Hi, I've got a new one for you. A rental firm that supplies school robotics days and small stage shows wants a tabletop humanoid robot: a two-legged figure with 17 driven joints that walks, dances, lunges, kicks on one leg, rolls over and gets up by itself. It can play stored poses, so it doesn't have to sense its own balance. It should notice things in front of its face and near a foot, make sounds, and obey a radio remote. We'd build about 600 a year. It's a middle-priced product: cost matters, but it mustn't look or feel like a toy.

These units get dropped, tumbled and handled by children, indoors and dry. Keep it under 370 mm standing, and aim for 1.2 kg. When it gets up, each hand has to push with 0.3 kg at arm's length. In a handstand each hand takes 7 N along a straight arm. In a tumble the head has to take 27 N, pushing backward just above the eyes. I want an hour of normal stop-and-go use from a charge, and it must charge from the 12 V adaptors the firm already has, with the 5.5 x 2.1 mm plug. One switch has to take the power off every joint. Their people carry one cross-head screwdriver, and with that they must be able to change a joint's drive or the battery.

We have machining, a press and folding shop, printers and an assembly bench in house. Moulders, casters, platers, rubber people and board houses are all within reach, so choose whatever suits.

The designer's answer:

**What the stunts ask of the joints**

Seventeen joints means one in the neck, three in each arm and five in each leg. One size of servo for all of them, in three versions of its case, keeps the rental firm's spares simple. I choose a 7.4 V metal-geared unit rated at 0.5 N m, with 1.4 N m at stall and 300 degrees a second.

The servos with their horns weigh about 0.83 kg, so 1.2 kg will be hard to reach. My estimate for the whole robot is 1.37 kg, or 13.4 N, and I size everything for that. Rated torque then holds the full weight 37 mm from an axis (0.5 / 13.4).

**Servos as bones**

A separate skeleton with servos inside would put a second box round every servo, on a budget that is already spent. So the servo cases are the limbs, and thin brackets join them.

A bracket on the horn alone would be simplest. But a leg's weight line runs through the middle of the servo, 21 mm from the horn's face, and would tilt the output bearings with 13.4 N x 21 mm = 0.28 N m at every step. Fourteen joints are therefore straddled. One cheek sits on the horn, and the other on a turned idler that runs on a 3 x 7 x 3 ball bearing behind the case. The bearing can float 0.3 mm either way, so a folded fork slides on without being sprung. Only the shoulder pitch joints and the neck hang on a horn alone.

**Short legs and a bent thigh**

The height limit would allow legs about 39 mm longer. With half of that in the shin, a one-legged crouch at the ankle's 65 degree limit would load the knee with 13.4 N x 65 mm x sin 65 = 0.79 N m. With a 45 mm shin it is 0.55 N m: just over the rating for a moment, and far below stall.

The two thigh servos lie tail to tail. In a straight line, the shin's servo would meet the thigh's at a fold of about 118 degrees. Set at 55 degrees to each other they let the knee fold to 130, which helps to bring the feet under the body when it gets up.

At hip and ankle, the roll and pitch axes are 38 mm apart, joined by two U brackets back to back. If a hip roll servo stalls, each cheek of the pitch bracket takes 1,400 / 43.2 = 32 N. That bends the web with 32 x 17.1 = 550 N mm beside the screws. A flat web would see about 160 MPa through its holes; two 5 mm lips bring that to about 40.

On one leg, the hip roll joint carries about 13.4 N x 26.5 mm = 0.36 N m. Ankle roll reaches 0.47 N m with the weight on the sole's outer edge, and ankle pitch 0.64 on the toe, for moments only. Stored poses must keep the weight within 37 mm of the hip pitch axis.

**Feet that nearly touch**

A wide foot steadies the kick, but the ankles stand only 53 mm apart. Each foot reaches 23 mm inward and 35 outward, which leaves 7 mm between them. It is 95 mm long. The servo lies flat with its tail outward, so the ankle's roll axis is only 18.5 mm above the floor. The price is that the ankle rolls only 20 degrees outward before its bracket meets the servo's tail.

**A trunk built round the battery**

A pack on the back would deepen the trunk and pull the weight backward. It goes between the hip servos instead, where their sides and the front and back plates leave a bay 33 mm square. The pack is 31 mm square with 1 mm of foam on each side. Its floor is a small bracket with two tongues and two screws, which serves as the door.

**Arms and hands**

The load point is 45 + 88.5 = 133.5 mm from the shoulder. There 0.3 kg asks for 0.39 N m, and the arm itself adds about 0.05, against 0.5 rated. The elbow needs 0.26 N m. In a handstand the 7 N passes 12.5 mm beside the elbow axis, which is 0.09 N m. The hand is one folded sheet with no moving fingers, since nothing has to be gripped.

**A head that gets landed on**

The push of 27 N acts 47 mm above the neck's horn, so it tips the joint with 1.27 N m. The neck servo is held at its top face by a deck and at its tail by a shelf 33 mm lower, so both share the knock. Above it a folded U carries the head. Its base has only 9 mm of metal left across the screws and the centre hole. In the 1.2 mm sheet of the other brackets, simple bending would give about 290 MPa there, over the sheet's yield of roughly 190. The screw heads clamp that section and would help, but I can't count on it. So this bracket is folded from 2 mm sheet, which brings the stress to 290 x (1.2 / 2)² = 104 MPa for 1.6 g more. Its centre hole is bored after folding, since the thicker bends begin 0.8 mm beside it and would pull it out of round.

**Folded frame, moulded skin**

The frame has 16 different pieces and 41 in all. Moulds or dies for 16 shapes make no sense at 600 robots a year, so they are 5052-H32 aluminium, 1.2 mm thick except for the shims and the neck bracket, laser-cut, folded where needed and anodised; the hands are punched because they have raised beads. Wherever a folded U grips a servo's case, one side has slots and a shim, or the U is split into two angles.

The chest, back, two head halves and visor are moulded in ABS. They need bosses, windows and a good surface, and 3,000 printed shells a year would all need finishing by hand. All five come out of plain two-plate moulds. The soles are cut from 4 mm ABS sheet.

**Power and the one switch**

All 17 servos stalled would draw 34 A. The 1,000 mAh pack gives 25 A continuously and 40 A for seconds, and each servo cuts out after 3 seconds of stall. Two rails have a 20 A fuse each. The main switch carries only the 0.25 A of the logic and of the driver that turns these rails on, so a small rocker can stop every drive. The charger on the controller takes 9.5 to 20 V.

Bought modules provide the ultrasonic eyes, radio, sound and an obstacle sensor on the right foot.

**Leads that must bend**

Leg leads run up the outside, through clips at knee and hip, with slack between them, and enter the open bottom of the back cover. Arm leads hang in a loop behind the armpit and are tied to a post inside the cover, so no pull reaches their plugs.

**Putting it together and apart**

Crosses, thighs, shins and feet are built first and slid together into legs. The trunk servos are closed between the two plates, then come the battery, legs, head, chest, controller and arms. Leads are plugged in before the back goes on with four screws.

To change the battery, roll the legs outward, draw its plug down through the waist, and take out the door's two screws. To change a servo, take off the back, unplug the lead and cut its ties. Cutting takes a second tool, so they must become releasable ties that open by hand; room for their bigger heads has to be checked.

**Check against the brief**

- 17 driven joints: met.
- Under 370 mm: met, 331 mm with straight legs.
- 1.2 kg: missed, at an estimated 1.37 kg. The servos alone are two thirds of the target, and the excess is nearly a third of all the rest (0.17 of 0.54 kg). Question to the rental firm: will 1.37 kg do?
- 0.3 kg at each hand: met on rated torque, 0.44 of 0.5 N m. With the arm out sideways, the shoulder's output bearings also take 2.94 N x 149 mm = 0.44 N m of tilt, to be tested.
- 7 N along each arm: met on torque, 0.09 N m at the elbow. The tilt on the shoulder's output bearings, 7 N x 28 mm = 0.20 N m, is to be tested.
- 27 N on the head: met on paper at the neck bracket's base, with 104 MPa in 2 mm sheet against a yield of roughly 190. The 1.2 mm deck and shelf that hold the neck servo are still to be worked out. To be tested, together with the neck servo's output bearings; the bracket is cheap to replace.
- One hour: 7.4 Wh / 7 W = 1.06 h. The 7 W is an estimate, and a pack that has lost a tenth of its capacity would fall short, so the hour isn't shown. The draw must be measured; if it isn't well below 7 W, the robot needs a larger pack and bay.
- 12 V adaptor and plug: met on voltage (9.5 to 20 V) and socket (5.5 x 2.1 mm). Question to the firm: do its adaptors give the 1.2 A that the charger draws?
- One switch for all joints: met, but there are no brakes, so the robot sags when switched off. Its instructions must say to hold it or sit it down first.
- One screwdriver: met for the battery. Missed for the servos while ties have to be cut. M2 screws usually have a size 0 cross, and the M2.5 and M3 screws a size 1, which would take two drivers. So the M2 and the 2.2 mm tapping screws are ordered with a size 1 cross too. Once the ties open by hand, a servo change with that one driver is to be tested. The two shoulder pitch servos take longest, since they come out upward, after the neck servo and its deck.
- Obstacles, sound and radio: met on the robot's side, but only the right foot has a sensor, and the hand-held remote is still to be chosen.
- Walking, dancing, lunging, kicking, rolling, getting up and being dropped: to be tested, the drop from a height that the firm must name. Without a sense of balance the walk depends on the floor. If a sole slides inward at a friction of 1, I estimate 0.66 N m at the hip roll joint, above its rating. The stored poses that slide the right foot in and out flat must be changed to lift it instead.
- Handling by children: not shown. A stalled joint presses with 1.4 / 0.045 = 31 N at 45 mm from its axis, and harder closer in. The gaps at knees and elbows must be checked for fingers, and the sheet's edges for sharpness.
- Not like a toy: for the firm to judge on a first sample.
- 600 a year: the processes suit it. Price: not costed, which must be done before release.

**Not yet in the model below**

- Releasable ties: hold up release.
- Stored poses that lift the right foot instead of sliding it: hold up release.
- Weight: holds up release until the firm has answered.

design.py (build123d, millimetres) builds the pieces and their assembly, and ends with product, the parts list, where each made piece names the folder of its shop programs. Its other words: bodies: what moves as one, the first standing still; joins: how the copies of a body hold; joints: a tree, each at 0 in the pose drawn; cables: drawn only; order: each copy with the way it comes from, and how far; show: about six seconds of the product at work; yearly: how many are made in a year; spec: the ratings, loads, sizes and flows of such a product; drives: what moves each axis; tools: tool points with their payload; balances: it walks, flies, swims or balances. Part 1 of 3:

FILE: design.py
"""Tabletop humanoid with 17 servo joints: blue sheet brackets, a moulded chest and a white head with ultrasonic eyes."""

import functools
import math
from bisect import bisect
from collections import defaultdict
from itertools import accumulate

from build123d import *


# Skeleton. In each link x is the robot's left, y its back and z up; the trunk's origin lies between the hip roll axes.
HIP_X = 26.5
CROSS = 38  # roll axis to pitch axis, at hip and ankle
KNEE_DOWN, KNEE_BACK = 53, 20  # knee axis from the hip pitch axis, along and across the hip servo
KNEE_SET = 55  # angle between the two thigh servos
LINK = 45  # shin and upper arm
SOLE_DOWN = 18.5  # ankle roll axis to the floor
SHOULDER_Z = 58.5
SHOULDER_X = 48  # face of the shoulder pitch horn
SHOULDER_REACH = 15.5  # that face to the shoulder roll axis
NECK_Y, NECK_Z = -3, 73.5  # face of the head's horn

RIGHT, LEFT = -1, 1
SIDES = {RIGHT: "right", LEFT: "left"}
FRONT, BACK = -1, 1
TRUNK_LEAN, TRUNK_TILT, HEAD_YAW = -5, 13, -15
HIP_ROLL = {RIGHT: 8.5, LEFT: 37}
HIP_PITCH = {RIGHT: 47.5, LEFT: 54}
RIGHT_KNEE = 33
SHOULDER_PITCH = {RIGHT: 88, LEFT: 82}
SHOULDER_ROLL = {RIGHT: 59, LEFT: 39}
ELBOW = {RIGHT: 70, LEFT: 85}

# Ranges, from standing with the arms down; forward, outward and bending count positive, but ankle roll counts inward.
# Outward it ends just before the ankle's pitch bracket reaches the tail of the foot's servo.
RANGES = {"head yaw": (-80, 80), "shoulder pitch": (-90, 100), "shoulder roll": (0, 170), "elbow": (-90, 90), "hip roll": (-10, 70),
          "hip pitch": (-45, 90), "knee": (0, 130), "ankle pitch": (-65, 65), "ankle roll": (-20, 35)}

# Servo: z is its axis, the horn is at +z, the tail at +x.
SERVO_NOSE, SERVO_TAIL, SERVO_W = 10, 29, 20
SERVO_FACE = 16.5  # middle to either face of the case
SPAN = 21  # middle to the outer face of horn or idler
SERVO_NOSE_R, SERVO_TAIL_R = 6, 3
SERVO_SEAMS = (-9, 6)
EAR_FROM, EAR_HOLE_X = 16.5, 20
MOUNT_NEAR, MOUNT_FAR, MOUNT_Y = 14, 25.5, 6  # M2 holes in both faces
MOUNT_DEPTH = 5.5
COLLAR_D, COLLAR_H = 13, 1
LEAD_Z, LEAD_SLOT = -13, (2.2, 2.5, 7)  # the lead leaves by a slot in either side
SERVO_RATED, SERVO_STALL, SERVO_SPEED = 0.5, 1.4, 300  # N m and degrees a second, at 7.4 V
SPLINE_D, SPLINE_TEETH, SPLINE_TOP, SPLINE_L = 5.9, 25, 20, 2.3  # 25T servo spline
OUTPUT_FOOT, OUTPUT_TAP = 13, 6
DISC_D, DISC_T, DISC_PCD, HUB_D = 20, 2.5, 14, 10  # 25T round horn with four M2 on 14
PILOT_D, PILOT_H = 6.3, 1.1  # on horn and idler; it centres the bracket by its notch or hole
SPARE_D, EDGE_BREAK = 1.6, 0.3
BEARING_BORE, BEARING_D, BEARING_W, BEARING_RACE = 3, 7, 3, 4.3  # 683ZZ
IDLER_LIP, IDLER_EYE, IDLER_SEAT = 0.8, 4.6, BEARING_D - 0.01  # the seat is 7 N7
BEARING_Z = -SPAN + IDLER_LIP
AXLE_D, AXLE_FLOAT, AXLE_TAP = BEARING_BORE - 0.01, 0.3, 5.5  # the case's steel stub axle, on which the bearing floats either way
AXLE_END = BEARING_Z - AXLE_FLOAT

# Sheet
SHEET = 1.21  # stock gauge for 1.2
KNUCKLE = 2 * SHEET  # outside radius of every bend but the neck bracket's, which is 2 * MAST_SHEET
OUTSIDE = SPAN + SHEET  # the idler's float takes up the 0.3 by which a fork's bends stray
BRACKET_W, CHEEK_TIP, NOTCH_D, CORNER_R = 20, 3, 6.4, 1.5
RELIEF = 1.3
M2_CLEAR, M25_CLEAR, CLINCH_HOLE = 2.4, 2.9, 4.2
M2_FIT = 2.2  # ISO 273 fine: the one hole of each pattern that locates a bracket on a horn or a servo
SLOT_RUN = 0.6  # a hole that lies across two bends from its fellows is drawn out so far into a slot
SHIM, SHIM_SIZE = 0.61, (6, 19)  # room in a U over a servo, which a shim of 0.3, 0.46, 0.61, 0.76 or 0.91 fills as the bends turn out
U_HALF = SERVO_FACE + SHIM / 2 + SHEET  # half the outside of such a U
CROSS_HOLES = 9
LIP_SPAN, LIP_L, LIP_H = 22, 36, 5
WRAP = 12.5  # servo's middle to the outside of a sheet that wraps its side
THIGH_FROM, THIGH_TO = 22, 43
THIGH_FLANK = [(9.5, -22), (9.5, -30), (-2.5, -47.5), (-7, -47.5)]
PLATE_L, PLATE_CHAMFER = 28.5, 4
PALM_FROM, PALM_V, PALM_FLANK, PALM_WRIST, PALM_FULL, PALM_TO = 21, 42.5, 54, 59, 66, 88.5
WRIST_W = 27
FINGER_L, FINGER_ANGLE, FINGER_PITCH, FINGER_SLOT, FINGER_TIP = 18, 42, 9, 3, 2.5
PALM_HOLES, PALM_HOLE_D = ((70, 3), (82, 4)), 1.8
BEAD_X, BEAD_TOP, BEAD_H = 57, (18, 3), 0.5  # three beads pressed into the palm, in line with the slots; their walls slope 45 degrees
FOOT_IN, FOOT_OUT, FOOT_L, TOE_X, TOE_Y, SOLE_T = 23, 35, 95, 10, 6, 4
FOOT_Z = SOLE_T - SOLE_DOWN
RAIL_IN, RAIL_OUT, RAIL_END, RAIL_SLOPE = 0, -5.5, -9.5, 45  # heights of the foot's two flanges, and of their ends
RAIL_HOLE_D, RAIL_HOLE_Y, RAIL_HOLE_IN, RAIL_HOLE_OUT = 2, 28, -5, -8.3  # a spare hole near each end of both flanges
SOLE_HOLES = (46, 80)
INSERT_D, INSERT_L = 3, 3  # M2 heat-set insert
SOLE_WINDOW = (47, 70)
FOOT_SENSOR, FOOT_SENSOR_AT = (15, 8.5, 19), (22.5, -24)
SENSOR_HOLES = 8
CRADLE_FROM, CRADLE_TOP, CRADLE_SCOOP = -18, -2.5, 14
CRADLE_GAP = 4  # the cradle is two angles, of which one is pushed up to the servo
CRADLE_HOLES = {half: [(x, half * 7) for x in (-8, 20)] for half in (FRONT, BACK)}

# Trunk frame
FRAME_Y = SERVO_FACE + SHEET  # outer face of the front and back plates
FRAME_X, FRAME_TOP, FRAME_FOOT = 41.5, 70.5, 12.5
FRAME_HIP = [(14, 5), (19, 10.5), (36, 10.5)]
FRONT_OUTLINE = [(FRAME_FOOT, -12.3), *FRAME_HIP, (FRAME_X, 22.5), (FRAME_X, FRAME_TOP)]
BACK_OUTLINE = [(FRAME_FOOT, -17.5), *FRAME_HIP, (36, 29.5), (FRAME_X, 31.5), (FRAME_X, FRAME_TOP)]  # a driver passes it to the lower chest screws
FRAME_EAR = [(37, FRAME_TOP), (36.5, 79), (27.5, 79), (24, FRAME_TOP)]
SIDE_FROM, SIDE_FLANGE, SIDE_VENT = 29.5, 32, 5
SIDE_NUTS = [(37, 37), (37, 63)]
DECK_Z = NECK_Z - SPAN + SERVO_FACE
DECK_W, DECK_FLANGE, DECK_TONGUE, DECK_NUT = 58, 58, (19, 21), (21, 63)
SHELF_Z, SHELF_W, SHELF_L, SHELF_GAP = DECK_Z - 2 * SERVO_FACE, 19, 15.5, 25  # under the head servo's tail
PELVIS_W, PELVIS_Z, PELVIS_TOP, PELVIS_SCREW = 26, -14.8, -3.5, (7.5, -8.4)
HOOK_X, HOOK_W, HOOK_L, HOOK_PLAY = 8.8, 3.5, 3, 0.5  # the pelvis bracket's two tongues, which lie in slots of the back plate
CHEST_SCREW, WAIST_SCREW, CHEST_PROP = (32, 74.5), (39, 26), (6, 29.5)  # no screw head stands in the battery's bay
CHEST_CLEAR = 3.2
SIDE_WINDOW, SIDE_WINDOW_AT = (14, 11), (24, 51)  # ways for leads
BOOT_SLOT, BOOT_SLOT_TOP = 10, 13  # open downward, so that the battery's leads ride up with it
TRIM_BACK, TRIM_WALL, TRIM_LAP, TRIM_FROM = 1, 0.5, 1.5, -12  # the rubber channel that lines this slot
POST_L, POST_STUD, POST_AF, STANDOFF_L = 12, 6, 5, 5

# Trunk shells, parted through the neck's axis
WALL, BOSS_WALL, DRAFT, SEAM = 1.8, 1.4, 1, 0.1
SHIELD_W, SHIELD_TOP, SHIELD_BOTTOM, SHIELD_TOP_R, SHIELD_BOTTOM_R = 92, 87, -6, 13, 40
CHEST_DEPTH, CHEST_RIM, CHEST_DOME, CHEST_APEX = 38.5, 11, 600, 55
BACK_DEPTH, BACK_RIM, BACK_FLOOR_R = 47.5, 8, 3
WAIST_Z, BIB_Y = 12.5, 26.5  # the shells end at the waist, but for the bib in front of the hips
WAIST_OPENING = (75, 33)
WINDOW_Y, WINDOW_FROM, WINDOW_TO = 17.2, 27.5, 71
ARM_NOTCH = (33.5, 52, 59)  # depth, from and to; its end lies outside the shoulder bracket's sweep
COLLAR_MID = [(0, 79.5), (12, 79.7), (22, 81), (28.5, 84.5), (31, 93)]
COLLAR_FRONT = [(0, 70.5), (12, 73.6), (23, 77), (30.5, 81), (34, 93)]
COLLAR_BACK = [(0, 77.5), (12, 78), (22, 79.7), (29.5, 83.5), (32.5, 93)]
COLLAR_EDGE, NECK_HOLE, NECK_HOLE_TOP = 2, 26.4, 80
CHEST_HOLE_D, CHEST_HOLE_Z = 2.4, 58
CHEST_BOSS_D, CHEST_PILOT, CHEST_PILOT_L = 5.8, 2.3, 16.5
WAIST_STEP = 4.5  # the thin cores of the two waist bosses are stepped to a clearance hole this deep
RADIO_AT, RADIO_SEAT = (-25, 52), 0.4  # a flat land inside the chest, which keeps the antenna 15 from the front plate
WELL_D = 5.8
SWITCH_AT, SWITCH_CUT = (0, 49), (13.6, 8.5)  # rocker cut-out 13.5 x 8.5, 0.1 longer for this wall
RECESS, RECESS_R, RECESS_DEPTH, RECESS_SLOPE = (24, 14), 3, 4.7, 10  # the rocker lies 1 below the back, on which the robot falls and rolls
SWITCH_Y = BACK_DEPTH - RECESS_DEPTH
CHARGE_AT, CHARGE_HOLE, CHARGE_FLATS, SERIAL_AT, SERIAL_HOLE = (-23, 67.5), 8.2, 7.45, (23, 67.5), 6.2  # the flats key the charge socket
SOCKET_RECESS, SOCKET_DEPTH = 15.2, 3.7  # the jack lies 1 below the back too, with room for an 8 mm socket wrench on its nut
SOCKET_Y = BACK_DEPTH - SOCKET_DEPTH
SPEAKER_AT, SPEAKER_SEAT = (0, 28), 1
GRILLE = [(-6, 8), (-3, 13), (0, 14), (3, 13), (6, 8)]  # height and length of each slot
GRILLE_SLOT = 1.5

# Head: its origin is on the horn's face. Rows: height, across, back to front, fullness (face, back), parting.
HEAD = [(10.5, -27, 27, -22, 23, (3.8, 3), 0), (35, -27.2, 27.2, -22.5, 23.2, (3.8, 3), 0), (61, -27, 27, -22, 23, (3.8, 3), 0)]
HEAD_ENDS = dict(start=(14, "dome"), end=(14, "dome"), at=Plane((0, 0, 0), (0, 0, 1), (0, -1, 0)))
NECK_D, NECK_FROM, NECK_TO = 25, 3, 18
NECK_NOTCH = (7.5, 6.5)  # the sonar lead leaves beside the rear mast: from x, up to z
EAR_D, EAR_Z, EAR_X, EAR_EDGE, EAR_DOME = 18, 30.5, 31, 2.5, 40
VISOR_END, VISOR_FROM, VISOR_TO, VISOR_R = -9.8, 25, 45.5, (4, 9)  # the window wraps round the face as far as VISOR_END
VISOR_T, VISOR_LAP, VISOR_BACK, VISOR_ROOT, CEMENT = 1.5, 1.6, 5, -20.3, 0.1
EYE_PITCH, EYE_Z, EYE_Y = 26, 35.2, -22.5
RING_D, RING_BORE, RING_L, RING_CHAMFER = 18.6, 16.6, 14, 0.3  # the ring stands on the sonar board
CAN_D, CAN_L, CAN_MOUTH, CAN_MESH, CAN_Y = 16, 12, 13, 1.5, -20.5
SONAR_BOARD, SONAR_HOLES, SONAR_SOCKET = (45, 20, 1.6), 14, 6
SONAR_Y = CAN_Y + CAN_L
MOUTH, MOUTH_Z = (11, 2.4), 19.4
TONGUE_W, TONGUE_Z = 13, 17.4  # the visor reaches down behind the mouth
MAST_Y, MAST_W, MAST_H, MAST_BAR, MAST_EAR = 8, 13, 25, (26, 7.2), 3  # neck bracket
MAST_SHEET = 2  # its own gauge: a knock on the head would bend it in 1.2
MAST_SCREW_X, MAST_SCREW_Z, CROWN_Y, CROWN_Z = 9.6, 20.2, -7, 52
HEAD_BOSS_D, HEAD_PILOT, HEAD_PILOT_L, HEAD_WELL = 4.4, 1.8, 10.5, 4.8

# Electrics
BOARD_W, BOARD_H, BOARD_R, BOARD_HOLES, BOARD_HOLE_D, BOARD_Z = 60, 50, 2, (53, 43), 2.7, 40
BOARD_T = 1.6
PIN_PITCH, PIN, PIN_L, CHANNELS, HEADER_H, PLUG_H = 2.54, 0.64, 6, 12, 2.5, 14  # 0.1 inch servo plugs
HEADERS = {"right": (24.8, 0, 90), "left": (-24.8, 0, -90), "inputs": (0, 20.5, 180)}  # on the board: x, y, turn
KEY_WALL, KEY_RIB, KEY_FIN = 0.8, 0.8, 0.7  # ribs let a plug in one way round; a 5 V module's plug has a fin, for which only the input header is slotted
POWER_PITCH, POWER_PIN, POWER_HOLE, POWER_BODY, POWER_MOUTH = 7.2, 3.5, 2.7, (15.5, 18.2, 8.3), 16.35  # XT60PW; its mouth is that far from its board pins
POWER_NOSE, POWER_GRIP, POWER_CUP = (13.3, 6.5, 7.5), 8, (4.8, 5)  # XT60, with its sleeved solder cups
POWER_DRAW = 10  # the plug is free after 7.3; the loop of its leads sinks with it
POWER_AT = (9.5, POWER_MOUTH - BOARD_H / 2)  # the plug is drawn downward, past the hip's screw heads
JST = {"switch": (2, 0.5, (5.9, 4.5, 6), 8), "charge": (2.5, 0.64, (7.4, 5.75, 7), 9.8)}  # PH and XH: pitch, pin, header, height with the plug
JST_WALL, JST_FLOOR, JST_OFFSET = 0.6, 1.8, 0.55  # the pins stand off the middle, so that a plug fits one way round
JST_HEADERS = {"switch": (-17.2, -12, 90), "charge": (15, 12.2, 0)}
LIMB_CHANNELS = {"ankle roll": 1, "ankle pitch": 2, "knee": 3, "hip pitch": 4, "hip roll": 5, "elbow": 8, "shoulder roll": 9, "shoulder pitch": 11}  # from the bottom
PLUGGED = {**{f"right {name}": ("right", k) for name, k in LIMB_CHANNELS.items()}, "foot sensor": ("right", 0), "head yaw": ("right", 10),
           **{f"left {name}": ("left", CHANNELS - 1 - k) for name, k in LIMB_CHANNELS.items()},
           "radio": ("inputs", 2), "infrared": ("inputs", 4), "sonar": ("inputs", 6), "audio": ("inputs", 9), "serial": ("inputs", 11)}
BATTERY, BATTERY_R = (31, 31, 41), 2  # four 752540 cells in a stack of 30 x 25 x 40, their protection board behind them, and the wrap
PAD_T, BUFFER = 1, (19, 21, 8)  # foam all round fills the bay, and a block under the head servo, squeezed to 6.6, presses the pack on its floor
BATTERY_Z, BUFFER_Y = PELVIS_Z + SHEET + PAD_T, -4.5
BOOT, BOOT_Z = (4.6, 5, 8.4), 4  # the pack's strain relief, with one lead above the other
MODULE, AUDIO_AT = (18, 24, 2), (22.5, 45)
RECEIVER = (10, 8, 3.5)
LEAD_D, STRAND_D, WIRE_D, POWER_LEAD_D = 1.6, 1.3, 1, 3.4  # the battery's leads are AWG 14 in silicone
TURN_R = 5  # tightest bend of a lead
COUPLER = (9, 6.5, 5)
CONTACT_GRIP = 0.03

# Main switch, as sold
ROCKER_SWITCH_L = 15  # rim length, in front of the panel
ROCKER_SWITCH_W = 10.5  # rim width
ROCKER_SWITCH_RIM = 1.5  # rim thickness
ROCKER_SWITCH_CUT_L = 13.5  # cut-out length
ROCKER_SWITCH_CUT_W = 8.5  # cut-out width
ROCKER_SWITCH_PANEL_MIN = 0.8  # thinnest panel
ROCKER_SWITCH_PANEL_MAX = 2  # thickest panel
ROCKER_SWITCH_DEPTH = 10.5  # body depth behind the panel's front, without the tabs
ROCKER_SWITCH_TILT = 11  # tilt of the rocker to either side
ROCKER_SWITCH_TAB_W = 2.8  # width of the push-on tabs
ROCKER_SWITCH_TAB_L = 6  # length of the tabs
ROCKER_SWITCH_TABS = [[0, 0], [5, 0]]  # tabs' places, x and y

# Charge socket for a 5.5 x 2.1 plug, which the serial socket doesn't take; as sold
DC_PANEL_SOCKET_PIN = 2  # centre pin
DC_PANEL_SOCKET_MOUTH = 5.7  # opening for the plug
DC_PANEL_SOCKET_FLANGE = 10.2  # flange diameter
DC_PANEL_SOCKET_FLANGE_H = 1.5  # flange height
DC_PANEL_SOCKET_NECK = 8  # major diameter of the neck's thread
DC_PANEL_SOCKET_FLATS = 7.3  # across the neck's two flats
DC_PANEL_SOCKET_LEN = 12  # neck length behind the panel's front
DC_PANEL_SOCKET_DEEP = 10  # depth that the plug enters
DC_PANEL_SOCKET_PANEL = 2  # panel thickness as drawn
DC_PANEL_SOCKET_NUT = 10  # nut, across flats
DC_PANEL_SOCKET_NUT_H = 2  # nut height
DC_PANEL_SOCKET_TAGS = [[0, 0], [0, -2.6], [0, 2.6]]  # solder tags, as [x, y]: centre pin, sleeve, switch
DC_PANEL_SOCKET_TAG = [1.6, 0.3, 5]  # tag: width, thickness, length

# Serial socket
JACK_BODY, JACK_NECK, JACK_NECK_L, JACK_BORE, JACK_NUT = (9, 9, 10), 6, 4.5, 3.6, (8, 1.8)  # 3.5 mm stereo jack, M6 x 0.5 neck
JACK_TAG = (0.3, 1.2, 3.5)

# Speaker, as sold
SPEAKER_D = 20  # outside diameter
SPEAKER_H = 4  # depth over all
SPEAKER_RIM = 1.6  # width of the gasket on the rim
SPEAKER_RIM_H = 0.5  # gasket thickness
SPEAKER_TRAY = 2  # basket depth, rim to floor
SPEAKER_FLOOR = 14.6  # diameter of the basket's floor
SPEAKER_CUP = 10  # magnet cup diameter
SPEAKER_VENT = 1.6  # vents in the floor

# Cable tie, as sold
CABLE_TIE_BUNDLE = 5.6  # diameter of the bundle that it is drawn round
ARM_TIE_BUNDLE = 3.3  # the same round an arm's two leads
POST_TIE_BUNDLE, POST_TIE_DOWN = 7, 0.7  # the same round a post and two leads under it
CABLE_TIE_W = 2.5  # strap width
CABLE_TIE_T = 1  # strap thickness
CABLE_TIE_HEAD_L = 5  # head length, along the strap
CABLE_TIE_HEAD_W = 4.7  # width across the head
CABLE_TIE_HEAD_H = 3.6  # head height, outward from the bundle

CLIP_BORE, CLIP_W, CLIP_T, CLIP_REACH = 6.4, 4, 0.8, 6.5  # nylon P-clip; its reach is from the screw to the bundle

# Screws: thread, length, head diameter, head height. The machine screws carry a nylon locking patch, which is not drawn.
# All are ordered with a size 1 cross, the M2 and 2.2 ones too, so that one driver fits them
SCREWS = {"Screw M2x4": (2, 4, 4, 1.6), "Screw M2x6": (2, 6, 4, 1.6), "Screw M2.5x4": (2.5, 4, 5, 2.1), "Screw M2.5x5": (2.5, 5, 5, 2.1),
          "Screw M2.5x6": (2.5, 6, 5, 2.1), "Screw M3x6": (3, 6, 5.6, 2.4), "Tapping screw 2.2x9.5": (2.2, 9.5, 4.2, 1.8), "Tapping screw 2.2x13": (2.2, 13, 4.2, 1.8),
          "Tapping screw 2.9x9.5": (2.9, 9.5, 5.5, 2.4)}

UP, DOWN = (Align.CENTER, Align.CENTER, Align.MIN), (Align.CENTER, Align.CENTER, Align.MAX)
CHEEK_SCREWS = [(DISC_PCD / 2, 0), (0, DISC_PCD / 2), (0, -DISC_PCD / 2)]
DISC_HOLES = CHEEK_SCREWS + [(-DISC_PCD / 2, 0)]
TAIL_HOLES = [(MOUNT_FAR, y) for y in (-MOUNT_Y, MOUNT_Y)]
NEAR_HOLES = [(MOUNT_NEAR, y) for y in (-MOUNT_Y, MOUNT_Y)]
EAR_HOLES = TAIL_HOLES + [(EAR_HOLE_X, 0)]
KNEE_LINE = math.degrees(math.atan2(KNEE_BACK, KNEE_DOWN))  # hip servo to the line from hip to knee


def frame(at=(0, 0, 0), z=(0, 0, 1), x=None):
    return Location(Plane(origin=at, x_dir=x, z_dir=z))


def square(pitch_x, pitch_y):
    return [(i * pitch_x / 2, j * pitch_y / 2) for i in (-1, 1) for j in (-1, 1)]


def both_sides(points):
    return [(s * x, y) for x, y in points for s in SIDES]


def across(y):
    """The plane at y in which a sketch has the link's x and z; it looks forward."""
    return Plane.XZ.offset(-y)


def thigh_holes():
    """Where the tail holes of the hip servo and of the knee servo lie in the thigh's y and z."""
    knee = [Vector(KNEE_BACK, -KNEE_DOWN) + Vector(y, x).rotate(Axis.Z, KNEE_SET) for x, y in TAIL_HOLES]
    return [(y, -x) for x, y in TAIL_HOLES], [(p.X, p.Y) for p in knee]


def hip_holes(s):
    return [(s * (HIP_X + y), x) for x, y in NEAR_HOLES + TAIL_HOLES]


# ---------------------------------------------------------------- sheet brackets


def bent(*corners, sheet=SHEET):
    """Section of sheet whose outside runs through the corners, turning left at each."""
    with BuildSketch() as section:
        with BuildLine():
            FilletPolyline(*corners, radius=2 * sheet)
            offset(amount=sheet, side=Side.LEFT)
        make_face()
    return section.sketch


def pattern(*patterns):
    """M2 holes on a servo, horn or idler: the first of each pattern locates, and the others are free."""
    with BuildSketch() as holes:
        for first, *others in patterns:
            with Locations(first):
                Circle(M2_FIT / 2)
            with Locations(*others):
                Circle(M2_CLEAR / 2)
    return holes.sketch


def slots(places, turn, d=M2_CLEAR):
    with BuildSketch() as holes, Locations(*places):
        SlotCenterToCenter(SLOT_RUN, d, rotation=turn)
    return holes.sketch


def cheek(length, chamfered=False):
    """Outline of a plate on a horn: a notch that slides onto the pilot, three screw holes and two spare ones."""
    with BuildSketch() as outline:
        with Locations((-CHEEK_TIP, 0)):
            Rectangle(length + CHEEK_TIP, BRACKET_W, align=(Align.MIN, Align.CENTER))
        if chamfered:
            chamfer(outline.vertices().group_by(Axis.X)[-1], PLATE_CHAMFER)
        with Locations((-CHEEK_TIP, 0)):
            SlotCenterToCenter(2 * CHEEK_TIP, NOTCH_D, mode=Mode.SUBTRACT)
        fillet(outline.vertices().group_by(Axis.X)[0], CORNER_R)
        add(pattern(CHEEK_SCREWS), mode=Mode.SUBTRACT)
        with PolarLocations(DISC_PCD / 2, 2, -45, 180):
            Circle(SPARE_D / 2, mode=Mode.SUBTRACT)
    return outline.sketch


def fork(reach):
    """A U that straddles a servo: z is the servo's axis, the web lies at x = reach."""
    with BuildPart() as u:
        extrude(Plane.XZ * bent((-CHEEK_TIP, -OUTSIDE), (reach, -OUTSIDE), (reach, OUTSIDE), (-CHEEK_TIP, OUTSIDE)), BRACKET_W / 2, both=True)
        extrude(cheek(reach + 1), OUTSIDE + 1, both=True, mode=Mode.INTERSECT)
    return u.part


def make_roll_bracket():
    with BuildPart() as bracket:
        add(fork(CROSS / 2))
        with Locations(Plane.YZ.offset(CROSS / 2)), Locations(*square(CROSS_HOLES, CROSS_HOLES)):
            Hole(CLINCH_HOLE / 2, SHEET)
    return bracket.part


def make_pitch_bracket():
    web, flat = CROSS / 2, LIP_SPAN / 2 - KNUCKLE
    with BuildPart() as bracket:
        add(fork(web))
        with BuildSketch(Plane.YZ.offset(web)):  # room for the lips, with a relief at each end
            with Locations(*[(s * (flat + KNUCKLE / 2), 0) for s in SIDES]):
                Rectangle(KNUCKLE, LIP_L)
            with Locations(*square(2 * (flat + KNUCKLE / 2), LIP_L + RELIEF)):
                SlotCenterToCenter(KNUCKLE + RELIEF / 2, RELIEF)
        extrude(amount=-SHEET, mode=Mode.SUBTRACT)
        extrude(bent((web - LIP_H, -LIP_SPAN / 2), (web, -LIP_SPAN / 2), (web, LIP_SPAN / 2), (web - LIP_H, LIP_SPAN / 2)), LIP_L / 2, both=True)
        with Locations(Plane.YZ.offset(web)), Locations(*square(CROSS_HOLES, CROSS_HOLES)):
            Hole(M25_CLEAR / 2, SHEET)
    return bracket.part


def make_shoulder_bracket():
    with BuildPart() as bracket:
        add(fork(SHOULDER_REACH))
        with Locations(Plane.YZ.offset(SHOULDER_REACH)):
            Hole(NOTCH_D / 2, SHEET)
        with BuildSketch(Plane.YZ.offset(SHOULDER_REACH)):
            add(pattern(DISC_HOLES), rotation=45)
        extrude(amount=-SHEET, mode=Mode.SUBTRACT)
    return bracket.part


def make_link_plate():
    with BuildPart() as plate:
        extrude(cheek(PLATE_L, chamfered=True), SHEET)
        extrude(pattern([(LINK - x, y) for x, y in EAR_HOLES]), SHEET, mode=Mode.SUBTRACT)
    return plate.part


def make_shim():
    """Lies on a servo's two tail holes, under the slotted flank of a thigh bracket or a hand."""
    with BuildPart() as shim:
        Box(*SHIM_SIZE, SHIM)
        fillet(shim.edges().filter_by(Axis.Z), CORNER_R)
        with GridLocations(0, 2 * MOUNT_Y, 1, 2):
            Hole(M2_CLEAR / 2)
    return shim.part


def make_thigh_bracket():
    """The flank at -x locates both servos; the other is slotted, and lies on shims."""
    root, (hip, knee) = KNUCKLE - WRAP, thigh_holes()
    with BuildPart() as bracket:
        extrude(bent((-U_HALF, WRAP), (-U_HALF, -WRAP), (U_HALF, -WRAP), (U_HALF, WRAP)), -LINK - SERVO_NOSE, dir=(0, 0, 1))
        with BuildSketch(Plane.YZ) as flank:
            Polygon((root, -THIGH_TO), *THIGH_FLANK[::-1], (-WRAP - 1, -THIGH_FROM), (-WRAP - 1, -THIGH_TO), align=None)
            fillet([v for v in flank.vertices() if v.X > root + 1], CORNER_R)
        extrude(amount=SPAN, both=True, mode=Mode.INTERSECT)
        extrude(Plane.YZ * pattern(hip, knee), -SPAN, mode=Mode.SUBTRACT)
        extrude(Plane.YZ * slots(hip + knee, 0), SPAN, mode=Mode.SUBTRACT)
    return bracket.part


def hand_sheet():
    """In the elbow servo's coordinates: the palm wraps its +y side, the fingers curl toward -y. The flank at +z is slotted, and lies on a shim."""
    root, flat = WRAP - KNUCKLE, U_HALF - KNUCKLE
    lean = Vector(1, 0).rotate(Axis.Z, -FINGER_ANGLE)
    tip = Vector(PALM_TO, WRAP) + lean * FINGER_L
    finger = Plane(tip, -lean, Vector(0, 1).rotate(Axis.Z, -FINGER_ANGLE))
    with BuildPart() as hand:
        extrude(bent(tip, (PALM_TO, WRAP), (PALM_FLANK, WRAP)), U_HALF, both=True)
        fillet([e for e in hand.edges() if e.length < 2 * SHEET and e.center().X > tip.X - SHEET and abs(e.center().Z) > flat], CORNER_R)
        with BuildPart() as heel:
            extrude(Plane.YZ.offset(PALM_FROM) * bent((-WRAP, -U_HALF), (WRAP, -U_HALF), (WRAP, U_HALF), (-WRAP, U_HALF)), PALM_FLANK - PALM_FROM, dir=(1, 0, 0))
            with BuildSketch() as flank:
                Polygon((PALM_FROM, WRAP + 1), (PALM_FROM, -SERVO_W / 2), (SERVO_TAIL + 1, -SERVO_W / 2), (PALM_FLANK, root - LIP_H / 2), (PALM_FLANK, WRAP + 1), align=None)
                fillet(flank.vertices().group_by(Axis.Y)[0], CORNER_R)
            extrude(amount=SPAN, both=True, mode=Mode.INTERSECT)
            extrude(pattern(TAIL_HOLES), -SPAN, mode=Mode.SUBTRACT)
            extrude(slots(TAIL_HOLES, 90), SPAN, mode=Mode.SUBTRACT)
        with BuildSketch(across(WRAP)) as cuts:
            Polygon((PALM_FROM, 1 - flat), (PALM_V, 0), (PALM_FROM, flat - 1), align=None)
            fillet(cuts.vertices().sort_by(Axis.X)[-1], CORNER_R)
            Polygon((PALM_FLANK, flat - 1), (PALM_WRIST, WRIST_W / 2), (PALM_FULL, U_HALF), (PALM_FLANK, U_HALF), align=None)
            Polygon((PALM_FLANK, -U_HALF), (PALM_FULL, -U_HALF), (PALM_WRIST, -WRIST_W / 2), (PALM_FLANK, 1 - flat), align=None)
            for x, count in PALM_HOLES:
                with Locations((x, 0)), GridLocations(0, FINGER_PITCH, 1, count):
                    Circle(PALM_HOLE_D / 2)
            with Locations((PALM_TO, 0)), GridLocations(0, FINGER_PITCH, 1, 3):
                SlotCenterToCenter(FINGER_SLOT, FINGER_SLOT)
        extrude(amount=KNUCKLE, mode=Mode.SUBTRACT)
        with BuildSketch(finger):
            with Locations(((FINGER_L + FINGER_TIP) / 2, 0)), GridLocations(0, FINGER_PITCH, 1, 3):
                SlotOverall(FINGER_L - FINGER_TIP, FINGER_SLOT)
        extrude(amount=KNUCKLE, both=True, mode=Mode.SUBTRACT)
    return hand.part


def make_hand():
    with BuildPart() as hand:
        add(hand_sheet())
        for y, mode in ((WRAP, Mode.ADD), (WRAP - SHEET, Mode.SUBTRACT)):
            with BuildSketch(Plane((BEAD_X, y, 0), (1, 0, 0), (0, 1, 0))), GridLocations(0, FINGER_PITCH, 1, 3):
                SlotOverall(*[size + 2 * BEAD_H for size in BEAD_TOP])
            extrude(amount=BEAD_H, taper=45, mode=mode)
    return hand.part


def foot_outline(inset):
    """The foot from above, with the outer side at +x; inset takes the bends' width off both sides."""
    half = [(FOOT_OUT - inset, FOOT_L / 2 - TOE_Y), (FOOT_OUT - TOE_X, FOOT_L / 2), (TOE_X - FOOT_IN, FOOT_L / 2), (inset - FOOT_IN, FOOT_L / 2 - TOE_Y)]
    with BuildSketch() as outline:
        Polygon(*half, *[(x, -y) for x, y in half[::-1]], align=None)
        fillet([v for v in outline.vertices() if not inset or abs(v.Y) > FOOT_L / 2 - 1], 2 * CORNER_R)
    return outline.sketch


def sole_holes():
    return [(x + (FOOT_OUT - FOOT_IN) / 2, y) for x, y in square(*SOLE_HOLES)]


def sensor_holes():
    """In the foot plate, which is turned end for end on the right."""
    return [(FOOT_SENSOR_AT[0] + s * SENSOR_HOLES / 2, -FOOT_SENSOR_AT[1]) for s in SIDES]


def make_foot_plate():
    end = FOOT_L / 2 - TOE_Y
    with BuildPart() as foot:
        extrude(Plane.XZ * bent((-FOOT_IN, RAIL_IN), (-FOOT_IN, FOOT_Z), (FOOT_OUT, FOOT_Z), (FOOT_OUT, RAIL_OUT)), end, both=True)
        run = (RAIL_IN - RAIL_END) / math.tan(math.radians(RAIL_SLOPE))
        with BuildSketch(Plane.YZ):
            Polygon((end, FOOT_Z - 1), (end, RAIL_END), (end - run, RAIL_IN), (run - end, RAIL_IN), (-end, RAIL_END), (-end, FOOT_Z - 1), align=None)
        extrude(amount=FOOT_OUT + 1, both=True, mode=Mode.INTERSECT)
        extrude(Plane.XY.offset(FOOT_Z) * foot_outline(KNUCKLE), SHEET, dir=(0, 0, 1))
        with Locations((0, 0, FOOT_Z + SHEET)):
            with Locations(*sole_holes(), *sensor_holes()):
                Hole(M2_CLEAR / 2, SHEET)
            with Locations(*CRADLE_HOLES[FRONT]):
                Hole(M25_CLEAR / 2, SHEET)
        extrude(Plane.XY.offset(FOOT_Z) * slots(CRADLE_HOLES[BACK], 90, M25_CLEAR), SHEET, mode=Mode.SUBTRACT)
        for x, z in ((SHEET - FOOT_IN, RAIL_HOLE_IN), (FOOT_OUT, RAIL_HOLE_OUT)):
            with Locations(Plane.YZ.offset(x)), Locations(*both_sides([(RAIL_HOLE_Y, z)])):
                Hole(RAIL_HOLE_D / 2, SHEET)
    return foot.part


def make_sole():
    with BuildPart() as sole:
        extrude(foot_outline(0), SOLE_T, dir=(0, 0, 1))
        with Locations(*[(x, y, SOLE_T) for x, y in sole_holes()]):
            Hole(INSERT_D / 2)
        with BuildSketch(), Locations(((FOOT_OUT - FOOT_IN) / 2, 0)):  # the screw heads under the foot lie inside the rim
            RectangleRounded(*SOLE_WINDOW, SOLE_T)
        extrude(amount=SOLE_T, mode=Mode.SUBTRACT)
    return sole.part


def cradle_half(half):
    """An angle on one face of the foot's servo: the one locates it, and the other is slotted."""
    floor, holes = FOOT_Z + SHEET, [(x, -MOUNT_Y) for x in (MOUNT_NEAR, MOUNT_FAR)]
    corners = [(half * CRADLE_GAP / 2, floor), (half * FRAME_Y, floor), (half * FRAME_Y, 0)]
    with BuildPart() as cradle:
        extrude(Plane.YZ * bent(*corners[::half]), SERVO_TAIL + 1, both=True)
        with BuildSketch(Plane.XZ) as wall:
            with Locations((CRADLE_FROM, floor - 1)):
                Rectangle(SERVO_TAIL - CRADLE_FROM, CRADLE_TOP - floor + 1, align=Align.MIN)
            Circle(CRADLE_SCOOP / 2, mode=Mode.SUBTRACT)
            fillet(wall.vertices().group_by(Axis.Y)[-1], CORNER_R)
            add(pattern(holes) if half == FRONT else slots(holes, 90), mode=Mode.SUBTRACT)
        extrude(amount=SPAN, both=True, mode=Mode.INTERSECT)
        with Locations(*[(x, y, floor + SHEET) for x, y in CRADLE_HOLES[half]]):
            Hole(CLINCH_HOLE / 2, SHEET)
    return cradle.part


def make_foot_cradle():
    return cradle_half(FRONT)


def make_cradle_jaw():
    return cradle_half(BACK)


def frame_outline(half):
    """Front or back plate with the holes that both have."""
    with BuildSketch() as outline:
        Polygon(*half, *[(-x, z) for x, z in half[::-1]], align=None)
        fillet(outline.vertices(), CORNER_R)
        add(pattern(*map(hip_holes, SIDES)), mode=Mode.SUBTRACT)
        with Locations(*both_sides(SIDE_NUTS + [DECK_NUT])):
            Circle(M25_CLEAR / 2, mode=Mode.SUBTRACT)
    return outline.sketch


def boot_slot(inset=0):
    """The back plate's slot for the battery's leads, narrowed by inset."""
    with BuildSketch() as slot, Locations((0, PELVIS_Z)):
        SlotOverall(2 * (BOOT_SLOT_TOP - PELVIS_Z - inset), BOOT_SLOT - 2 * inset, rotation=90)
    return slot.sketch


def make_front_plate():
    """The head servo's tail stands on a shelf, so that a knock on the head is shared between its two faces."""
    floor = SHELF_Z - KNUCKLE - CORNER_R
    with BuildPart() as plate:
        extrude(frame_outline(FRONT_OUTLINE + FRAME_EAR + [(SHELF_GAP / 2, FRAME_TOP), (SHELF_GAP / 2, floor)]), SHEET, dir=(0, 0, 1))
        extrude(Plane.YZ * bent((floor, 0), (SHELF_Z, 0), (SHELF_Z, SHELF_L)), SHELF_W / 2, both=True)
        fillet(plate.edges().filter_by(Axis.Y).group_by(Axis.Z)[-1], CORNER_R)
        for at, d in ((CHEST_SCREW, CHEST_CLEAR), (WAIST_SCREW, M2_CLEAR), (PELVIS_SCREW, CLINCH_HOLE)):
            with Locations(*[(x, z, SHEET) for x, z in both_sides([at])]):
                Hole(d / 2)
        with Locations(across(SHELF_Z - SHEET)), Locations(*[(y, x - NECK_Y - SERVO_FACE) for x, y in TAIL_HOLES]):
            Hole(M2_CLEAR / 2, SHEET)
    return plate.part


def make_back_plate():
    with BuildPart() as plate:
        extrude(frame_outline(BACK_OUTLINE), SHEET, dir=(0, 0, 1))
        with Locations(*[(x, BOARD_Z + z, SHEET) for x, z in square(*BOARD_HOLES)]):
            Hole(CLINCH_HOLE / 2)
        with BuildSketch():
            with Locations(*both_sides([SIDE_WINDOW_AT])):
                RectangleRounded(*SIDE_WINDOW, CORNER_R)
            add(boot_slot())
            with Locations(*both_sides([(HOOK_X, PELVIS_Z)])):
                Rectangle(HOOK_W + HOOK_PLAY, SHEET + HOOK_PLAY / 2, align=(Align.CENTER, Align.MIN))
        extrude(amount=SHEET, mode=Mode.SUBTRACT)
        fillet([e for e in plate.edges().filter_by(Axis.Z).group_by(Axis.Y)[0] if abs(e.center().X) < BOOT_SLOT], CORNER_R)
    return plate.part


def make_shoulder_plate():
    web = SHOULDER_X - SPAN + FRAME_Y
    with BuildPart() as plate:
        extrude(Plane.XY.offset(SIDE_FROM) * bent((SIDE_FLANGE, -SERVO_FACE), (web, -SERVO_FACE), (web, SERVO_FACE), (SIDE_FLANGE, SERVO_FACE)), FRAME_TOP - SIDE_FROM, dir=(0, 0, 1))
        fillet(plate.edges().filter_by(Axis.Y).group_by(Axis.X)[0], CORNER_R)
        with Locations(Plane.YZ.offset(web)):
            with Locations((0, SHOULDER_Z)):
                Hole(COLLAR_D / 2 + 0.1, SHEET)
            with Locations((0, SHOULDER_Z - MOUNT_FAR + 1)):
                Hole(SIDE_VENT / 2, SHEET)
        extrude(Plane.YZ.offset(web) * pattern([(y, SHOULDER_Z - x) for x, y in TAIL_HOLES + NEAR_HOLES]), -SHEET, mode=Mode.SUBTRACT)
        with BuildSketch(Plane.XZ), Locations(*SIDE_NUTS):
            Circle(CLINCH_HOLE / 2)
        extrude(amount=SPAN, both=True, mode=Mode.SUBTRACT)
    return plate.part


def make_deck():
    top, (tongue_w, tongue_l), flat = DECK_Z + SHEET, DECK_TONGUE, SERVO_FACE - KNUCKLE
    with BuildPart() as deck:
        extrude(Plane.YZ * bent((SERVO_FACE, DECK_FLANGE), (SERVO_FACE, top), (-SERVO_FACE, top), (-SERVO_FACE, DECK_FLANGE)), DECK_W / 2, both=True)
        fillet(deck.edges().filter_by(Axis.Y).group_by(Axis.Z)[0], CORNER_R)
        with BuildSketch(Plane.XY.offset(top)):  # the head servo's tail passes through the front flange
            with Locations((0, -flat - KNUCKLE)):
                Rectangle(tongue_w, 2 * KNUCKLE)
                with Locations(*[(s * (tongue_w + RELIEF) / 2, 0) for s in SIDES]):
                    SlotCenterToCenter(2 * KNUCKLE + RELIEF / 2, RELIEF, rotation=90)
        extrude(amount=DECK_FLANGE - top, mode=Mode.SUBTRACT)
        with BuildSketch(Plane.XY.offset(DECK_Z)) as tongue:
            Rectangle(tongue_w, tongue_l, align=(Align.CENTER, Align.MAX))
            fillet(tongue.vertices().group_by(Axis.Y)[0], CORNER_R)
        extrude(amount=SHEET)
        with Locations((0, NECK_Y, top)):
            Hole(COLLAR_D / 2 + 0.1, SHEET)
        extrude(Plane.XY.offset(DECK_Z) * pattern([(y, NECK_Y - x) for x, y in NEAR_HOLES]), SHEET, mode=Mode.SUBTRACT)
        with BuildSketch(Plane.XZ), Locations(*both_sides([DECK_NUT])):
            Circle(CLINCH_HOLE / 2)
        extrude(amount=SPAN, both=True, mode=Mode.SUBTRACT)
    return deck.part


def make_pelvis_bracket():
    """The battery's door: an angle that hooks into the back plate, and is screwed to two standoffs of the front plate."""
    front, end = SERVO_FACE + STANDOFF_L + SHEET, SERVO_FACE - HOOK_PLAY
    with BuildPart() as pelvis:
        extrude(Plane.YZ * bent((-front, PELVIS_TOP), (-front, PELVIS_Z), (end, PELVIS_Z)), PELVIS_W / 2, both=True)
        fillet(pelvis.edges().filter_by(Axis.Y).group_by(Axis.Z)[-1], CORNER_R)
        with BuildSketch(Plane.XY.offset(PELVIS_Z)) as tongues:
            with Locations(*both_sides([(HOOK_X, end)])):
                Rectangle(HOOK_W, HOOK_L, align=(Align.CENTER, Align.MIN))
            chamfer(tongues.vertices().group_by(Axis.Y)[-1], HOOK_PLAY)
        extrude(amount=SHEET)
        with Locations(across(-front)), Locations(*both_sides([PELVIS_SCREW])):
            Hole(M25_CLEAR / 2, SHEET)
    return pelvis.part


def make_neck_bracket():
    """A U on the horn: the face is screwed to the front mast's cross bar, and the back of the head to the rear mast."""
    root = MAST_Y - 2 * MAST_SHEET
    half = [(MAST_W / 2, -root), (DISC_D / 2, -MAST_EAR), (DISC_D / 2, MAST_EAR), (MAST_W / 2, root)]
    with BuildPart() as bracket:
        extrude(Plane.YZ * bent((-MAST_Y, MAST_SCREW_Z), (-MAST_Y, 0), (MAST_Y, 0), (MAST_Y, MAST_H), sheet=MAST_SHEET), MAST_W / 2, both=True)
        fillet(bracket.edges().filter_by(Axis.Y).group_by(Axis.Z)[-1], CORNER_R)
        with BuildSketch() as base:
            Polygon(*half, *[(-x, y) for x, y in half[::-1]], align=None)
            fillet([v for v in base.vertices() if abs(v.X) > MAST_W / 2 + 1], CORNER_R)
        extrude(amount=MAST_SHEET)
        with BuildSketch(across(MAST_SHEET - MAST_Y)), Locations((0, MAST_SCREW_Z)):
            RectangleRounded(*MAST_BAR, CORNER_R)
        extrude(amount=MAST_SHEET)
        with Locations((0, 0, MAST_SHEET)):
            Hole(NOTCH_D / 2, MAST_SHEET)  # bored after folding
        extrude(pattern(both_sides(CHEEK_SCREWS[:1])), MAST_SHEET, mode=Mode.SUBTRACT)
        with Locations(across(-MAST_Y)), Locations(*both_sides([(MAST_SCREW_X, MAST_SCREW_Z)])):
            Hole(M2_CLEAR / 2, MAST_SHEET)
        with Locations(across(MAST_Y - MAST_SHEET)), Locations((0, MAST_SCREW_Z)):
            Hole(CLINCH_HOLE / 2, MAST_SHEET)
    return bracket.part


# ---------------------------------------------------------------- turned pieces


def make_idler():
    """The disc behind a servo; z = 0 is the face that the cheek is screwed to."""
    with BuildPart() as idler:
        Cylinder(DISC_D / 2, DISC_T, align=UP)
        Cylinder(HUB_D / 2, IDLER_LIP + BEARING_W, align=UP)
        Cylinder(PILOT_D / 2, PILOT_H, align=DOWN)
        chamfer(idler.edges().group_by(Axis.Z)[0], EDGE_BREAK)
        with Locations((0, 0, IDLER_LIP + BEARING_W)):
            CounterBoreHole(IDLER_EYE / 2, IDLER_SEAT / 2, BEARING_W)
        rims = idler.edges().filter_by(GeomType.CIRCLE)
        chamfer([e for e in rims if e.radius > HUB_D / 2 + 1] + rims.group_by(Axis.Z)[-1], EDGE_BREAK)
        with Locations((0, 0, DISC_T)):
            with PolarLocations(DISC_PCD / 2, 4):
                Hole(1)  # M2
            with PolarLocations(DISC_PCD / 2, 4, 45):
                Hole(SPARE_D / 2)
    return idler.part


def make_eye_ring():
    with BuildPart() as ring:
        Cylinder(RING_D / 2, RING_L, align=UP)
        Cylinder(RING_BORE / 2, RING_L, align=UP, mode=Mode.SUBTRACT)
        chamfer(ring.edges().filter_by(GeomType.CIRCLE).group_by(Axis.Z)[-1], RING_CHAMFER)
    return ring.part


# ---------------------------------------------------------------- lofted skins


def section(x, y0, y1, z0, z1, n, mid, slope, side):
    """The outline across X at x: y0 to y1 wide at height mid, z0 to z1 high. n: 2 an ellipse, 3 full, 6 nearly square; (above, below) if they differ. Both halves lean in from mid by slope, the draft."""
    y, half, edges = (y0 + y1) / 2, (y1 - y0) / 2, []
    for high, power in zip((z1 - mid, z0 - mid), n if isinstance(n, tuple) else (n, n)):
        if abs(high) < 1e-6:
            edges.append(Edge.make_line((x, y1, mid), (x, y0, mid)))
            continue
        lean = min(slope * abs(high), 0.6 * half)
        turns = [k * math.pi / 400 for k in range(401)]
        rise = [abs(math.sin(t)) ** (2 / power) if 0 < k < 400 else 0 for k, t in enumerate(turns)]
        fine = [Vector(x, y + (half - lean * r) * math.copysign(abs(math.cos(t)) ** (2 / power), math.cos(t)), mid + high * r) for t, r in zip(turns, rise)]
        run = [0, *accumulate((b - a).length for a, b in zip(fine, fine[1:]))]
        spots = [(bisect(run, s := run[-1] * k / 12) - 1, s) for k in range(1, 12)]
        points = [fine[0], *(fine[i] + (fine[i + 1] - fine[i]) * ((s - run[i]) / (run[i + 1] - run[i])) for i, s in spots), fine[-1]]
        ways = [Vector(0, -lean, way * high).normalized() * (run[-1] / 12) for way in (1, -1)]
        edges.append(Edge.make_spline(points, ways, parameters=list(range(13)), scale=False))
    return Wire([edges[side < 0], Edge.make_line((x, y0, mid), (x, y1, mid))] if side else edges)


def rounded(s, depth, how):
    """Rows that close the end s over depth: a "dome", a barrel about "y" or "z" (which narrows at its tip, for draft), or "flat" with an edge of that radius."""
    x, y0, y1, z0, z1, n, mid = s
    y, out = (y0 + y1) / 2, []
    for f in (0.12, 0.2, 0.3, 0.4, 0.5, 0.6, 0.7, 0.8, 0.87, 0.93, 0.97, 0.99, 1):
        fy, fz = {"dome": (f, f), "y": (1, f), "z": (f, 1 - (1 - f) ** 4 * 1.3), "flat": (1, 1)}[how]
        edge = abs(depth) * (1 - f) * (how == "flat")
        out.append((x + depth * (1 - math.sqrt(1 - f * f)), y + (y0 - y) * fy + edge, y + (y1 - y) * fy - edge, mid + (z0 - mid) * fz + edge, mid + (z1 - mid) * fz - edge, n, mid))
    return out


def even(rows):
    """Rows at even steps, on curves that pass through the given ones and never overshoot them: a loft through uneven sections bulges."""
    flat = [(*r[:5], *(r[5] if isinstance(r[5], tuple) else (r[5], r[5])), r[6]) for r in rows]
    steps = [math.hypot(b[0] - a[0], max(abs(v - u) for u, v in zip(a[1:5], b[1:5]))) for a, b in zip(flat, flat[1:])]
    rates = [[(v - u) / h for u, v in zip(a, b)] for a, b, h in zip(flat, flat[1:], steps)]
    slopes = [rates[0], *([2 * p * q / (p + q) if p * q > 0 else 0 for p, q in zip(a, b)] for a, b in zip(rates, rates[1:])), rates[-1]]
    out, count = [], min(max(round(sum(steps) / 15), 20), 40)
    for i in range(count):
        s, k = i * sum(steps) / (count - 1), 0
        while k < len(steps) - 1 and s > steps[k]:
            s, k = s - steps[k], k + 1
        t, h = s / steps[k], steps[k]
        r = [(1 + 2 * t) * (1 - t) ** 2 * a + t * (1 - t) ** 2 * h * p + t * t * (3 - 2 * t) * b + t * t * (t - 1) * h * q for a, b, p, q in zip(flat[k], flat[k + 1], slopes[k], slopes[k + 1])]
        out.append((*r[:5], (r[5], r[6]), r[7]))
    return out


def laid(rows, wall, start, end, past):
    rows = [(*r[:5], r[5] if len(r) > 5 else 2.5, r[6] if len(r) > 6 else (r[3] + r[4]) / 2) for r in rows]
    if wall:
        slope = lambda k, i: (rows[min(k + 1, len(rows) - 1)][i] - rows[max(k - 1, 0)][i]) / (rows[min(k + 1, len(rows) - 1)][0] - rows[max(k - 1, 0)][0])
        rows = [(r[0], *(r[i] + wall * math.hypot(1, slope(k, i)) * (1 if i % 2 else -1) for i in range(1, 5)), *r[5:]) for k, r in enumerate(rows)]
    for way, how in ((1, start), (-1, end)):
        first, rest = (rows[0], rows[1:]) if way > 0 else (rows[-1], rows[-2::-1])
        first = (first[0] + way * (wall if how else -past * bool(wall)), *first[1:])
        rows = ((rounded(first, way * max(how[0] - wall, 1), how[1]) if how else [first]) + rest)[::way]
    return even(rows)

def lofted(rows, wall=0.0, start=None, end=None, side=0, past=1.0, draft=1.5, at=Plane.XY):
    """A smooth solid along X through rows (x, y0, y1, z0, z1, n, mid); n and mid may be left off; mid = z0 (a flat bottom) is for solid bodies with square or dome ends only.
    start, end: (depth, "dome", "y", "z" or "flat") closes that end inside the first or last x, round or with an edge radius, and the next row lies further in than depth; None cuts it square and leaves it open.
    With wall: the room inside, which runs past an open end. side: 1 or -1 gives only what lies above or below mid; a room then reaches 1 past it, so that a half shell is the one less the other. at: where X, Y and Z lie."""
    rows = [(*r[:6], r[6] - side * bool(wall)) for r in laid(rows, wall, start, end, past)]
    near = [(rows[max(k - 1, 0)], rows[min(k + 1, len(rows) - 1)]) for k in range(len(rows))]
    steep = [min(math.hypot(1, max(abs(b[1] - a[1]), abs(b[2] - a[2])) / (b[0] - a[0])), 4) for a, b in near]
    return Solid.make_loft([at * section(*r, math.tan(math.radians(draft)) * s, side) for r, s in zip(rows, steep)])


# ---------------------------------------------------------------- moulded shells; a half is FRONT or BACK


def drafted(outline, y0, y1, angle=DRAFT):
    """An outline in x and z, drawn from y0 to y1 and narrowing on the way."""
    way = (0, math.copysign(1, y1 - y0), 0)
    with BuildPart() as drawn:
        for face in (across(y0) * outline).faces():
            add(Solid.extrude_taper(face if face.normal_at().Y * way[1] > 0 else -face, Vector(way) * abs(y1 - y0), angle))
    return drawn.part


def patch(x, z, wide, high):
    with BuildSketch() as outline, Locations((x, z)):
        Rectangle(wide, high)
    return outline.sketch


def pin(x, z, y0, y1, d, angle=DRAFT):
    """A round core or boss along y: d across at y0, and wider toward y1 by the angle."""
    long = abs(y1 - y0)
    return Solid.make_cone(d / 2, d / 2 + long * math.tan(math.radians(angle)), long, Plane((x, y0, z), z_dir=(0, y1 - y0, 0)))


def collar(half_line, inset, y):
    """Section of the scoop round the neck, sunk by inset."""
    line = [Vector(x, y, z) for x, z in [(-x, z) for x, z in half_line[:0:-1]] + half_line]
    ways = [((p - a).normalized() + (b - p).normalized()).normalized() for a, p, b in zip(line, line[1:], line[2:])]
    ways = [(line[1] - line[0]).normalized(), *ways, (line[-1] - line[-2]).normalized()]
    line = [p + Vector(w.Z, 0, -w.X) * inset for p, w in zip(line, ways)]
    return Wire([Edge.make_spline(line, parameters=list(range(len(line)))), Edge.make_line(line[-1], line[0])])


def switch_recess(inset):
    """The hollow in which the main switch lies, or with inset the room that its wall takes; its floor is as thin as the switch's snaps ask."""
    with BuildSketch() as mouth, Locations(SWITCH_AT):
        RectangleRounded(RECESS[0] + 2 * inset, RECESS[1] + 2 * inset, RECESS_R + inset)
    with BuildPart() as recess:
        add(drafted(mouth.sketch, BACK_DEPTH + 1, SWITCH_Y - min(inset, BOSS_WALL), RECESS_SLOPE))
        fillet(recess.edges().group_by(Axis.Y)[0], 0.5 + inset)
    return recess.part


def socket_recess(at, inset):
    """The hollow in which a socket lies, or with inset the room that its wall takes."""
    with BuildPart() as recess:
        add(pin(*at, BACK_DEPTH + 1, SOCKET_Y - inset, SOCKET_RECESS + 2 * inset, -RECESS_SLOPE))
        fillet(recess.edges().group_by(Axis.Y)[0], 0.5 + inset)
    return recess.part


def radio_seat():
    """The plane of the radio's land, square to the chest's dome; its z looks inward and its y up."""
    (x, z), r = RADIO_AT, CHEST_DOME - WALL - RADIO_SEAT
    out = Vector(x, -math.sqrt(r ** 2 - x ** 2 - (z - CHEST_APEX) ** 2), z - CHEST_APEX)
    return Plane(Vector(0, CHEST_DOME - CHEST_DEPTH, CHEST_APEX) + out, out.cross(Vector(0, 0, 1)), -out)


@functools.cache
def trunk_skin(half, inset=0):
    """The outer body of the chest or the back, or with inset the room in it; it starts 1 beyond the parting."""
    depth, rim, scoop = (CHEST_DEPTH + 0.1, CHEST_RIM, COLLAR_FRONT) if half == FRONT else (BACK_DEPTH, BACK_RIM, COLLAR_BACK)
    with BuildSketch() as shield:
        with Locations((0, (SHIELD_TOP + SHIELD_BOTTOM) / 2)):
            Rectangle(SHIELD_W - 2 * inset, SHIELD_TOP - SHIELD_BOTTOM - 2 * inset)
        fillet(shield.vertices().group_by(Axis.Y)[0], SHIELD_BOTTOM_R - inset)
        fillet(shield.vertices().group_by(Axis.Y)[-1], SHIELD_TOP_R - inset)
    with BuildPart() as skin:
        add(drafted(shield.sketch, NECK_Y - half, half * (depth - inset)))
        fillet(skin.edges().group_by(Axis.Y)[0 if half == FRONT else -1], rim - inset)
        if half == FRONT:
            with Locations((0, CHEST_DOME - CHEST_DEPTH, CHEST_APEX)):
                Sphere(CHEST_DOME - inset, mode=Mode.INTERSECT)
        else:
            split(bisect_by=Plane((0, NECK_Y, WAIST_Z + inset), z_dir=Vector(0, 0, 1).rotate(Axis.X, DRAFT)))
            fillet([e for e in skin.faces().sort_by(Axis.Z)[0].edges() if e.center().Y > 0], BACK_FLOOR_R - inset)
            add([switch_recess(inset), socket_recess(CHARGE_AT, inset), socket_recess(SERIAL_AT, inset)], mode=Mode.SUBTRACT)
        add(Solid.make_loft([collar(COLLAR_MID, inset, NECK_Y - 2 * half), collar(scoop, inset, half * (depth + 1))], ruled=True), mode=Mode.SUBTRACT)
        if half == FRONT and not inset:
            fillet([e for e in skin.edges(Select.LAST) if e.center().Y < 2 * NECK_Y], COLLAR_EDGE)
    return skin.part


@functools.cache
def trunk_openings(half):
    """Windows and holes that the core's steel keeps open in the chest or the back."""
    start, inside, outside = NECK_Y - 2 * half, BACK_DEPTH - WALL - 0.5, BACK_DEPTH + 0.5
    with BuildPart() as openings:
        for s in SIDES:
            add(drafted(patch(s * SHIELD_W / 2, (WINDOW_FROM + WINDOW_TO) / 2, 4 * WALL, WINDOW_TO - WINDOW_FROM), start, half * WINDOW_Y))
        with Locations((0, NECK_Y, NECK_Z)):
            Cylinder(NECK_HOLE / 2, NECK_HOLE_TOP - NECK_Z, align=UP)
        if half == FRONT:
            add(drafted(patch(0, 0, SHIELD_W, 2 * WAIST_Z), start, -BIB_Y))
            add(pin(0, CHEST_HOLE_Z, -CHEST_DEPTH - 0.5, WALL + 0.5 - CHEST_DEPTH, CHEST_HOLE_D))
        else:
            depth, low, high = ARM_NOTCH
            for s in SIDES:
                add(drafted(patch(s * SHIELD_W / 2, (low + high) / 2, 3.5 * WALL, high - low), start, depth))
            add(drafted(patch(0, WAIST_Z, WAIST_OPENING[0], 4 * WALL), start, WAIST_OPENING[1]))
            extrude(across(SWITCH_Y + 0.5) * patch(*SWITCH_AT, *SWITCH_CUT), BOSS_WALL + 1)
            with BuildSketch(across(SOCKET_Y + 0.5)):
                with Locations(CHARGE_AT):
                    Circle(CHARGE_HOLE / 2)
                    Rectangle(2 * CHARGE_HOLE, CHARGE_FLATS, mode=Mode.INTERSECT)
                with Locations(SERIAL_AT):
                    Circle(SERIAL_HOLE / 2)
            extrude(amount=WALL + 1)
            with BuildSketch(across(inside)):
                for rise, long in GRILLE:
                    with Locations((SPEAKER_AT[0], SPEAKER_AT[1] + rise)):
                        SlotOverall(long, GRILLE_SLOT)
            extrude(amount=inside - outside)
    return openings.part


@functools.cache
def trunk_bosses(half):
    """What stands inside the chest or the back, rooted halfway into its wall."""
    with BuildPart() as bosses:
        if half == FRONT:
            for places, d, pilot in (([CHEST_SCREW, CHEST_PROP], CHEST_BOSS_D, CHEST_PILOT), ([WAIST_SCREW], HEAD_BOSS_D, HEAD_PILOT)):
                add([pin(x, z, -FRAME_Y, -CHEST_DEPTH, d) for x, z in both_sides(places)])
                add([pin(x, z, -FRAME_Y - CHEST_PILOT_L, -FRAME_Y, pilot - 0.2, DRAFT / 2) for x, z in both_sides(places)], mode=Mode.SUBTRACT)
            add([pin(x, z, -FRAME_Y - WAIST_STEP, -FRAME_Y, M2_CLEAR, DRAFT / 2) for x, z in both_sides([WAIST_SCREW])], mode=Mode.SUBTRACT)
            with Locations(radio_seat()):
                Box(MODULE[0] + 1, MODULE[1] + 1, WALL / 2, align=DOWN)
        else:
            add([pin(x, z, FRAME_Y + POST_L, BACK_DEPTH, WELL_D + 2 * BOSS_WALL) for x, z in both_sides(SIDE_NUTS)])
            seat = BACK_DEPTH - WALL - SPEAKER_SEAT
            with Locations(across(BACK_DEPTH)), Locations(SPEAKER_AT):
                Cylinder(SPEAKER_D / 2 + BOSS_WALL, BACK_DEPTH - seat + SPEAKER_SEAT, align=UP)
                Cylinder(SPEAKER_D / 2 - BOSS_WALL, BACK_DEPTH - seat, align=UP, mode=Mode.SUBTRACT)
            with Locations(across(seat)), Locations(SPEAKER_AT):
                Cylinder(SPEAKER_D / 2 + 0.15, SPEAKER_SEAT, align=UP, mode=Mode.SUBTRACT)
        add(trunk_skin(half, WALL / 2), mode=Mode.INTERSECT)
    return bosses.part
